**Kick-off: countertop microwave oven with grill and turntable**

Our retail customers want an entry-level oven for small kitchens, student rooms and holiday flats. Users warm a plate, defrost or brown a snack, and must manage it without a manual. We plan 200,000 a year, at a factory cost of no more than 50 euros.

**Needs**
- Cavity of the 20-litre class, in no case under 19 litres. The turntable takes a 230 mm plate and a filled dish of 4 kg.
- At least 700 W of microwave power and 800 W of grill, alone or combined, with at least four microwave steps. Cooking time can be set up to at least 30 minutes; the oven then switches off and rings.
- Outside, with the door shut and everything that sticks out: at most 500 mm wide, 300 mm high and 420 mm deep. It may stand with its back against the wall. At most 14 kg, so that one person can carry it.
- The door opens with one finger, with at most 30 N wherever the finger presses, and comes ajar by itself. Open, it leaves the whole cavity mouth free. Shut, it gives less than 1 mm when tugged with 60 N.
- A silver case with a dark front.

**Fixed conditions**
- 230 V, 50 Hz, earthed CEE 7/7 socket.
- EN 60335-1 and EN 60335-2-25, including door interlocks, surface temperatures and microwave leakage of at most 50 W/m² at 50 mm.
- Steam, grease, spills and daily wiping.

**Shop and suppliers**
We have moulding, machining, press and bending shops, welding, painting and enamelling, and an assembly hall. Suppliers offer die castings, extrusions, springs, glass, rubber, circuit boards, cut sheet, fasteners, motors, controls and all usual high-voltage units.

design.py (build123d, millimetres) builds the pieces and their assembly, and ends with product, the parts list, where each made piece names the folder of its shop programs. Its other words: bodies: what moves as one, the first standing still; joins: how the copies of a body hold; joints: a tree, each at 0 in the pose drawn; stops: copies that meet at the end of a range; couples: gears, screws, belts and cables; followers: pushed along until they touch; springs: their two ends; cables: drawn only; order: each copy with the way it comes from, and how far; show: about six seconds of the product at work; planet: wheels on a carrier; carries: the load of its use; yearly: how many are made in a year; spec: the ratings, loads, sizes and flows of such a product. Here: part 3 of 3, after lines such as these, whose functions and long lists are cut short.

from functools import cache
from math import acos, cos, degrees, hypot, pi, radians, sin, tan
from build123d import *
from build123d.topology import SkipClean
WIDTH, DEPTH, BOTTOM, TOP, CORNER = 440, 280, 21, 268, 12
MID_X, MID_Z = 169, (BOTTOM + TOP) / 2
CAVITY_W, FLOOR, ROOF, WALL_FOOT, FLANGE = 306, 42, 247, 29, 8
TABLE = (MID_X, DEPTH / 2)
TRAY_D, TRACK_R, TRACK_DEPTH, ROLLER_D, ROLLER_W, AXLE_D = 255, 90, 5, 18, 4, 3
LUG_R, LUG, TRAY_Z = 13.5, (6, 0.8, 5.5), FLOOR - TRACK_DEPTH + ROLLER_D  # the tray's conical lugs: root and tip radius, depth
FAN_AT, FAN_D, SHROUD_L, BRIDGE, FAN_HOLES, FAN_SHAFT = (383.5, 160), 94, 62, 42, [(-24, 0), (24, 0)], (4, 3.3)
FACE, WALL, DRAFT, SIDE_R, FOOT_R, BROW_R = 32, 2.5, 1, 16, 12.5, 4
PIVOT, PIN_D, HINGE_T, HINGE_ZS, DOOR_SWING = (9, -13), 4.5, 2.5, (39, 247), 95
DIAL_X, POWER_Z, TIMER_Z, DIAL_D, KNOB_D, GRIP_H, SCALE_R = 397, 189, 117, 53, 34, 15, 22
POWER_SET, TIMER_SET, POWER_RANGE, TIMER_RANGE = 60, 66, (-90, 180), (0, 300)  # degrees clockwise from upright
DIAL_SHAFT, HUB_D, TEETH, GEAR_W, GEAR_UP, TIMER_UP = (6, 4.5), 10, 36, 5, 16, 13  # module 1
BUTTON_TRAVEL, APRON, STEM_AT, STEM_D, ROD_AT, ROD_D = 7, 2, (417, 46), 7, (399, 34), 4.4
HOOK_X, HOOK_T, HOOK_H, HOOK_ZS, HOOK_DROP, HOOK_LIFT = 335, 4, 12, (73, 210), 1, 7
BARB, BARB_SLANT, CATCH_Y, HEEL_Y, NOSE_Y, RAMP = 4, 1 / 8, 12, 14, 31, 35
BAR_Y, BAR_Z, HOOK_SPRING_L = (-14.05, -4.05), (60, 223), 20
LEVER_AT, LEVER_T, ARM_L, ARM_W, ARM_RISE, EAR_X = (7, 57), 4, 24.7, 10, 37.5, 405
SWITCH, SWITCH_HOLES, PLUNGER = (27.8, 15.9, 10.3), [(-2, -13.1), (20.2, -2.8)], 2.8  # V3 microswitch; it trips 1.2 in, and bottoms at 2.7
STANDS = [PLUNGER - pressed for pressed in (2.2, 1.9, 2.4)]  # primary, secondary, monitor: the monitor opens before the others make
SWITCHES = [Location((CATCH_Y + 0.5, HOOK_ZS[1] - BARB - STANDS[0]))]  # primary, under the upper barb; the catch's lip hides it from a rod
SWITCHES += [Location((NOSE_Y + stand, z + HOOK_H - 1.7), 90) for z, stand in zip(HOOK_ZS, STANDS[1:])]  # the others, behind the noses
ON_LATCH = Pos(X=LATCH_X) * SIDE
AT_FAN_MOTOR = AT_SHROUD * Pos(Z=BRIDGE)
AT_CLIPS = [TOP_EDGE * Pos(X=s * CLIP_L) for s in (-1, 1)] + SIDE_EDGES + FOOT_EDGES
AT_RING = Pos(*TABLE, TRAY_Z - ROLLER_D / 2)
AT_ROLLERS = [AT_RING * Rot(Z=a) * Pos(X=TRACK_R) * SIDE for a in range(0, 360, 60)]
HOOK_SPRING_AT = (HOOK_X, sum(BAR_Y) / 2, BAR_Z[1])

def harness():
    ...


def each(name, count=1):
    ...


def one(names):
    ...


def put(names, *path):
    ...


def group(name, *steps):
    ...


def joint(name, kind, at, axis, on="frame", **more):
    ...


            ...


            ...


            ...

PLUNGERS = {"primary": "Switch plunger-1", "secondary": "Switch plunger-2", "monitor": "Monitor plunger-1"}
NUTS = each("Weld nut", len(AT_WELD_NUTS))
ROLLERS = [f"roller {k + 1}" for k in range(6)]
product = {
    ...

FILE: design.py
    "joints": [
        joint("button", "slide", (STEM_AT[0], -10, STEM_AT[1]), dy(1), range=[0, BUTTON_TRAVEL]),
        joint("lever", "hinge", (EAR_X, *LEVER_AT), dx(1), range=[-1, 19]),
        joint("door", "hinge", (*PIVOT, MID_Z), dz(-1), range=[0, DOOR_SWING], after={"button": BUTTON_TRAVEL}, holds_by="hand"),
        joint("hooks", "slide", HOOK_SPRING_AT, dz(1), "door", range=[-HOOK_DROP, HOOK_LIFT]),
        *[joint(name, "slide", (ON_LATCH * at * Pos(Z=5)).position, (ON_LATCH * at).y_axis.direction, range=[0, PLUNGER - stand]) for name, at, stand in zip(PLUNGERS, SWITCHES, STANDS)],
        joint("power", "hinge", (DIAL_X, -FACE, POWER_Z), dy(1), range=[a - POWER_SET for a in POWER_RANGE]),
        joint("regulator", "hinge", (DIAL_X, -TIMER_UP, POWER_Z - TEETH), dy(1), holds_by=one("Regulator shaft, Timer")),
        joint("timer", "hinge", (DIAL_X, -TIMER_UP, TIMER_Z), dy(1), range=[a - TIMER_SET for a in TIMER_RANGE], holds_by=one("Timer shaft, Timer")),
        joint("fan", "hinge", AT_FAN_MOTOR.position, dy(1)),
        joint("turntable", "hinge", (*TABLE, FLOOR), dz(1)),
        joint("tray", "hinge", (*TABLE, TRAY_Z), dz(1), lifts_off=True),
        joint("ring", "hinge", AT_RING.position, dz(1)),  # it has no pivot: it lies in the floor's track, under the tray's weight
        *[joint(name, "hinge", at.position, at.z_axis.direction, "ring") for name, at in zip(ROLLERS, AT_ROLLERS)],
    ],
    "stops": [
        {"joint": "button", "at": 0, "between": one("Button washer, Control panel")},
        {"joint": "button", "at": BUTTON_TRAVEL, "between": one("Door button, Control panel")},
        {"joint": "door", "at": DOOR_SWING, "between": ["Hinge pin-2", "Hinge plate-1"]},
        {"joint": "hooks", "at": -HOOK_DROP, "between": one("Hook bar, Door panel")},
        *[{"joint": "power", "at": a - POWER_SET, "between": one("Knob, Control panel")} for a in POWER_RANGE],
        *[{"joint": "timer", "at": a - TIMER_SET, "between": ["Knob-2", "Control panel-1"]} for a in TIMER_RANGE],
    ],
    "couples": [
        {"follows": "regulator", "drive": "power", "ratio": -1, "between": one("Coupling gear, Power gear")},
        {"follows": "tray", "drive": "turntable", "ratio": 1, "between": one("Glass tray, Coupler")},  # three lugs between ridges, not gears
        {"follows": "ring", "drive": "tray", "ratio": 0.5, "between": one("Roller, Glass tray"), "friction": True, "planet": True},
        *[{"follows": name, "drive": "ring", "ratio": -2 * TRACK_R / ROLLER_D, "between": [copy, "Cavity floor-1"], "friction": True, "planet": True} for name, copy in zip(ROLLERS, each("Roller", 6))],
    ],
    "followers": [
        {"joint": "lever", "between": one("Release lever, Door button"), "toward": -1},
        {"joint": "hooks", "between": one("Hook bar, Release lever, Latch board"), "toward": -1},
        *[{"joint": name, "between": [copy, "Hook bar-1"], "toward": 1} for name, copy in PLUNGERS.items()],
    ],
    "springs": [
        {"copy": "Hook spring-1", "from": ["hooks", HOOK_SPRING_AT], "to": ["door", (*HOOK_SPRING_AT[:2], BAR_Z[1] + HOOK_SPRING_L)]},
        {"copy": "Button spring-1", "from": ["frame", (STEM_AT[0], -APRON, STEM_AT[1])], "to": ["button", (STEM_AT[0], WALL - FACE, STEM_AT[1])]},
    ],
    "cables": harness(),
    "order": [
        put("Cavity wrap"), put(each("Hinge seat", 2), dx(-20)), put(each("Roof stud", 6) + one("Grill screen"), dz(20)), group("floor", put("Cavity floor"), put(each("Motor stud", 2), dz(-20))),
        put(["@floor"], dz(-30)), put("Waveguide", dx(20)), put("Magnetron mount", dx(20)),
        group("guide", put("Air guide"), put(NUTS[-1:], dz(-20))), put(["@guide"], dx(60)),
        group("front", put("Front plate"), put(each("Latch bracket", 2), dy(30)), put(NUTS[:3], dz(20))), put(["@front"], dy(-30)),
        group("rear", put("Rear plate"), put(NUTS[3:6], dz(10)), put(NUTS[6:-1], dy(-20))), put(["@rear"], dy(30)),
        put("Grommet", dx(20)), put(["Wire saddle-1"], dz(20)), put(["Wire saddle-2"], dz(-20)), put(["Wire saddle-3"], dy(-20)),
        put("Turntable motor, Turntable shaft", dz(-30)), put(each("Motor nut", 2), dz(-30)),
        group("grill", put("Grill reflector"), put(each("Grill tube", 2), dx(300)), put(each("Tube clip", 2), dz(30))),
        put(["@grill"], dz(30)), put("Heat shield, Thermostat", dz(30)), put(each("Roof nut", 6), dz(30)),
        put("Waveguide cover", dx(-40), dy(-220)), put(each("Push rivet", 2), dx(-40), dy(-220)),
        group("latch", put("Latch board"), *[put([f"Door switch-{k}", f"Switch plunger-{k}"], dx(30)) for k in (1, 2)],
              put("Monitor switch, Monitor plunger", dx(30)), put(each("Switch screw", 3), dx(30))),
        put(["@latch"], dx(78), dy(15), dx(50)), put(each("Latch screw", 2), dx(120)),
        put("Release lever", dx(14), dy(15), dx(120)),
        group("power knob", put("Knob"), put("Power scale", dy(-20)), put("Hub ring", dy(20))),
        group("timer knob", put(["Knob-2"]), put("Timer scale", dy(-20)), put(["Hub ring-2"], dy(20))),
        group("impeller", put("Impeller"), put(["Hub ring-3"], dy(20))),
        group("timer", put("Timer, Timer shaft, Regulator shaft"), put("Coupling gear", dy(-20))),
        group("panel", put("Control panel"), put("Panel inlay", dy(-20)), put("Button spring", dy(-30)), put("Door button", dy(-90)),
              put("Button washer", dy(20)), put("Button screw", dy(20)), put("Power gear", dy(40)), put(["@timer"], dy(50)),
              put(each("Timer screw", 3), dy(60)), put(["@power knob", "@timer knob"], dy(-20))),
        put(["@panel"], dx(4), dy(-60)), put(each("Panel screw", 4), dy(35), dx(100)),
        group("board", put("Filter board"), put("Mains fuse", dy(-20))),
        group("fan", put("Fan shroud"), put("Fan motor, Fan rotor", dy(70)), put(each("Fan screw", 2), dy(-30)), put(["@impeller"], dy(-30)),
              put(["@board"], dy(-70)), put(each("Board screw", 4), dy(-70))),
        put(["@fan"], dy(-11.5), dx(120)), put(each("Shroud screw", 2), dy(20)),
        group("magnetron", put("Magnetron"), put("Magnetron gasket", dx(-30))), put(["@magnetron"], dx(120)),
        put(each("Magnetron screw", 4), dx(110)), put(["Thermostat-2"], dz(60)),
        put(each("Yoke screw", 2), dz(60)), put("Lamp", dz(110)), put("Lamp screw", dz(70)),
        group("capacitor", put("Capacitor"), put("Capacitor pad", dy(-10)), put("Capacitor strap", dy(-40))), put(["@capacitor"], dy(-12), dx(120)), put(each("Strap screw", 2), dy(20)),
        put("Cord gland, Earth screw", dy(20)), put("Serrated washer", dy(-15), dx(40)), put("Gland nut, Earth nut", dy(-15), dx(40)),

        put("Mains plug", dy(20)),
        group("base", put("Base"), put(each("Foot", 4), dz(-20)), put("Diode, High-voltage fuse", dz(30)), put("Diode screw, Holder screw", dz(-30)),
              put(["Serrated washer-2"], dz(30)), put("Diode nut", dz(30)), put("Transformer", dz(30)), put(each("Transformer screw", 4), dz(-30))),
        put(["@base"], dz(-100)), put(each("Base screw", 6), dz(-30)),
        put("Coupler", dz(20), dy(-180)), group("ring", put("Roller ring"), *[put([c], tuple(at.z_axis.direction * 15)) for c, at in zip(each("Roller", 6), AT_ROLLERS)]),
        put(["@ring"], dz(25), dy(-260)), put("Glass tray", dz(20), dy(-290)),
        group("lower lug", put("Hinge lug"), put(each("Hinge pin", 4)[:2], dz(-10))), group("upper lug", put(["Hinge lug-2"]), put(each("Hinge pin", 4)[2:], dz(10))),
        group("door frame", put("Door frame"), *[put([comb], dy(30)) for comb in each("Choke comb", 2)], put("Screen", dy(-20)), put(["@lower lug", "@upper lug"], dy(-30)), put("Door film", dy(20)),
              put("Hinge plate", dz(HINGE_T + 0.7), dx(-25)), put(["Hinge plate-2"], dz(-HINGE_T - 1), dx(-25))),
        group("hooks", put("Hook bar"), put("Hook spring", dz(40))),
        group("door", put("Door panel"), put("Pane tape", dy(-20)), put("Pane", dy(-20)), put(["@door frame", "@hooks"], dy(30)),
              put("Choke cover", dy(60)), put(each("Door screw", 6), dy(30))),
        put(["@door"], dz(BARB + 0.3), dy(-60)), put(each("Hinge screw", 4)[:2], dz(-40)), put(each("Hinge screw", 4)[2:], dz(30)),
        group("cover", put("Cover"), *[put([c], tuple(at.z_axis.direction * 20)) for c, at in zip(each("Cover clip", 6), AT_CLIPS)]),
        put(["@cover"], dy(8.5), dz(260)), put(each("Cover screw", 6), dy(20)),
    ],
    "show": [
        {"move": {"button": BUTTON_TRAVEL}, "seconds": 0.5}, {"move": {"door": 85}, "seconds": 1.2}, {"move": {"button": 0}, "seconds": 0.3},
        {"move": {"door": 0}, "seconds": 1}, {"move": {"power": 30, "timer": 100}, "seconds": 0.8}, {"light": True, "seconds": 0.2},
        {"move": {"turntable": 240, "fan": 3600, "timer": 0}, "seconds": 3, "steady": True},
    ],
    "carries": [{"on": ["Glass tray-1"], "newtons": 40}],
    "spec": {"volts": 230, "watts": 1270, "size": [WIDTH, None, TOP], "grams": 12600, "hot": {"Grill tube-1": 800, "Grill tube-2": 800},
             "work": [{"drive": "button", "by": "finger", "out": "hooks", "travel": 6}],
             "flows": [{"of": "air", "in": (FAN_AT[0], DEPTH - 10, FAN_AT[1] + 35), "out": (x, 220, 190), "bore": 3} for x in (20, 8)]},  # to the cavity's vents, and on to the cover's
}
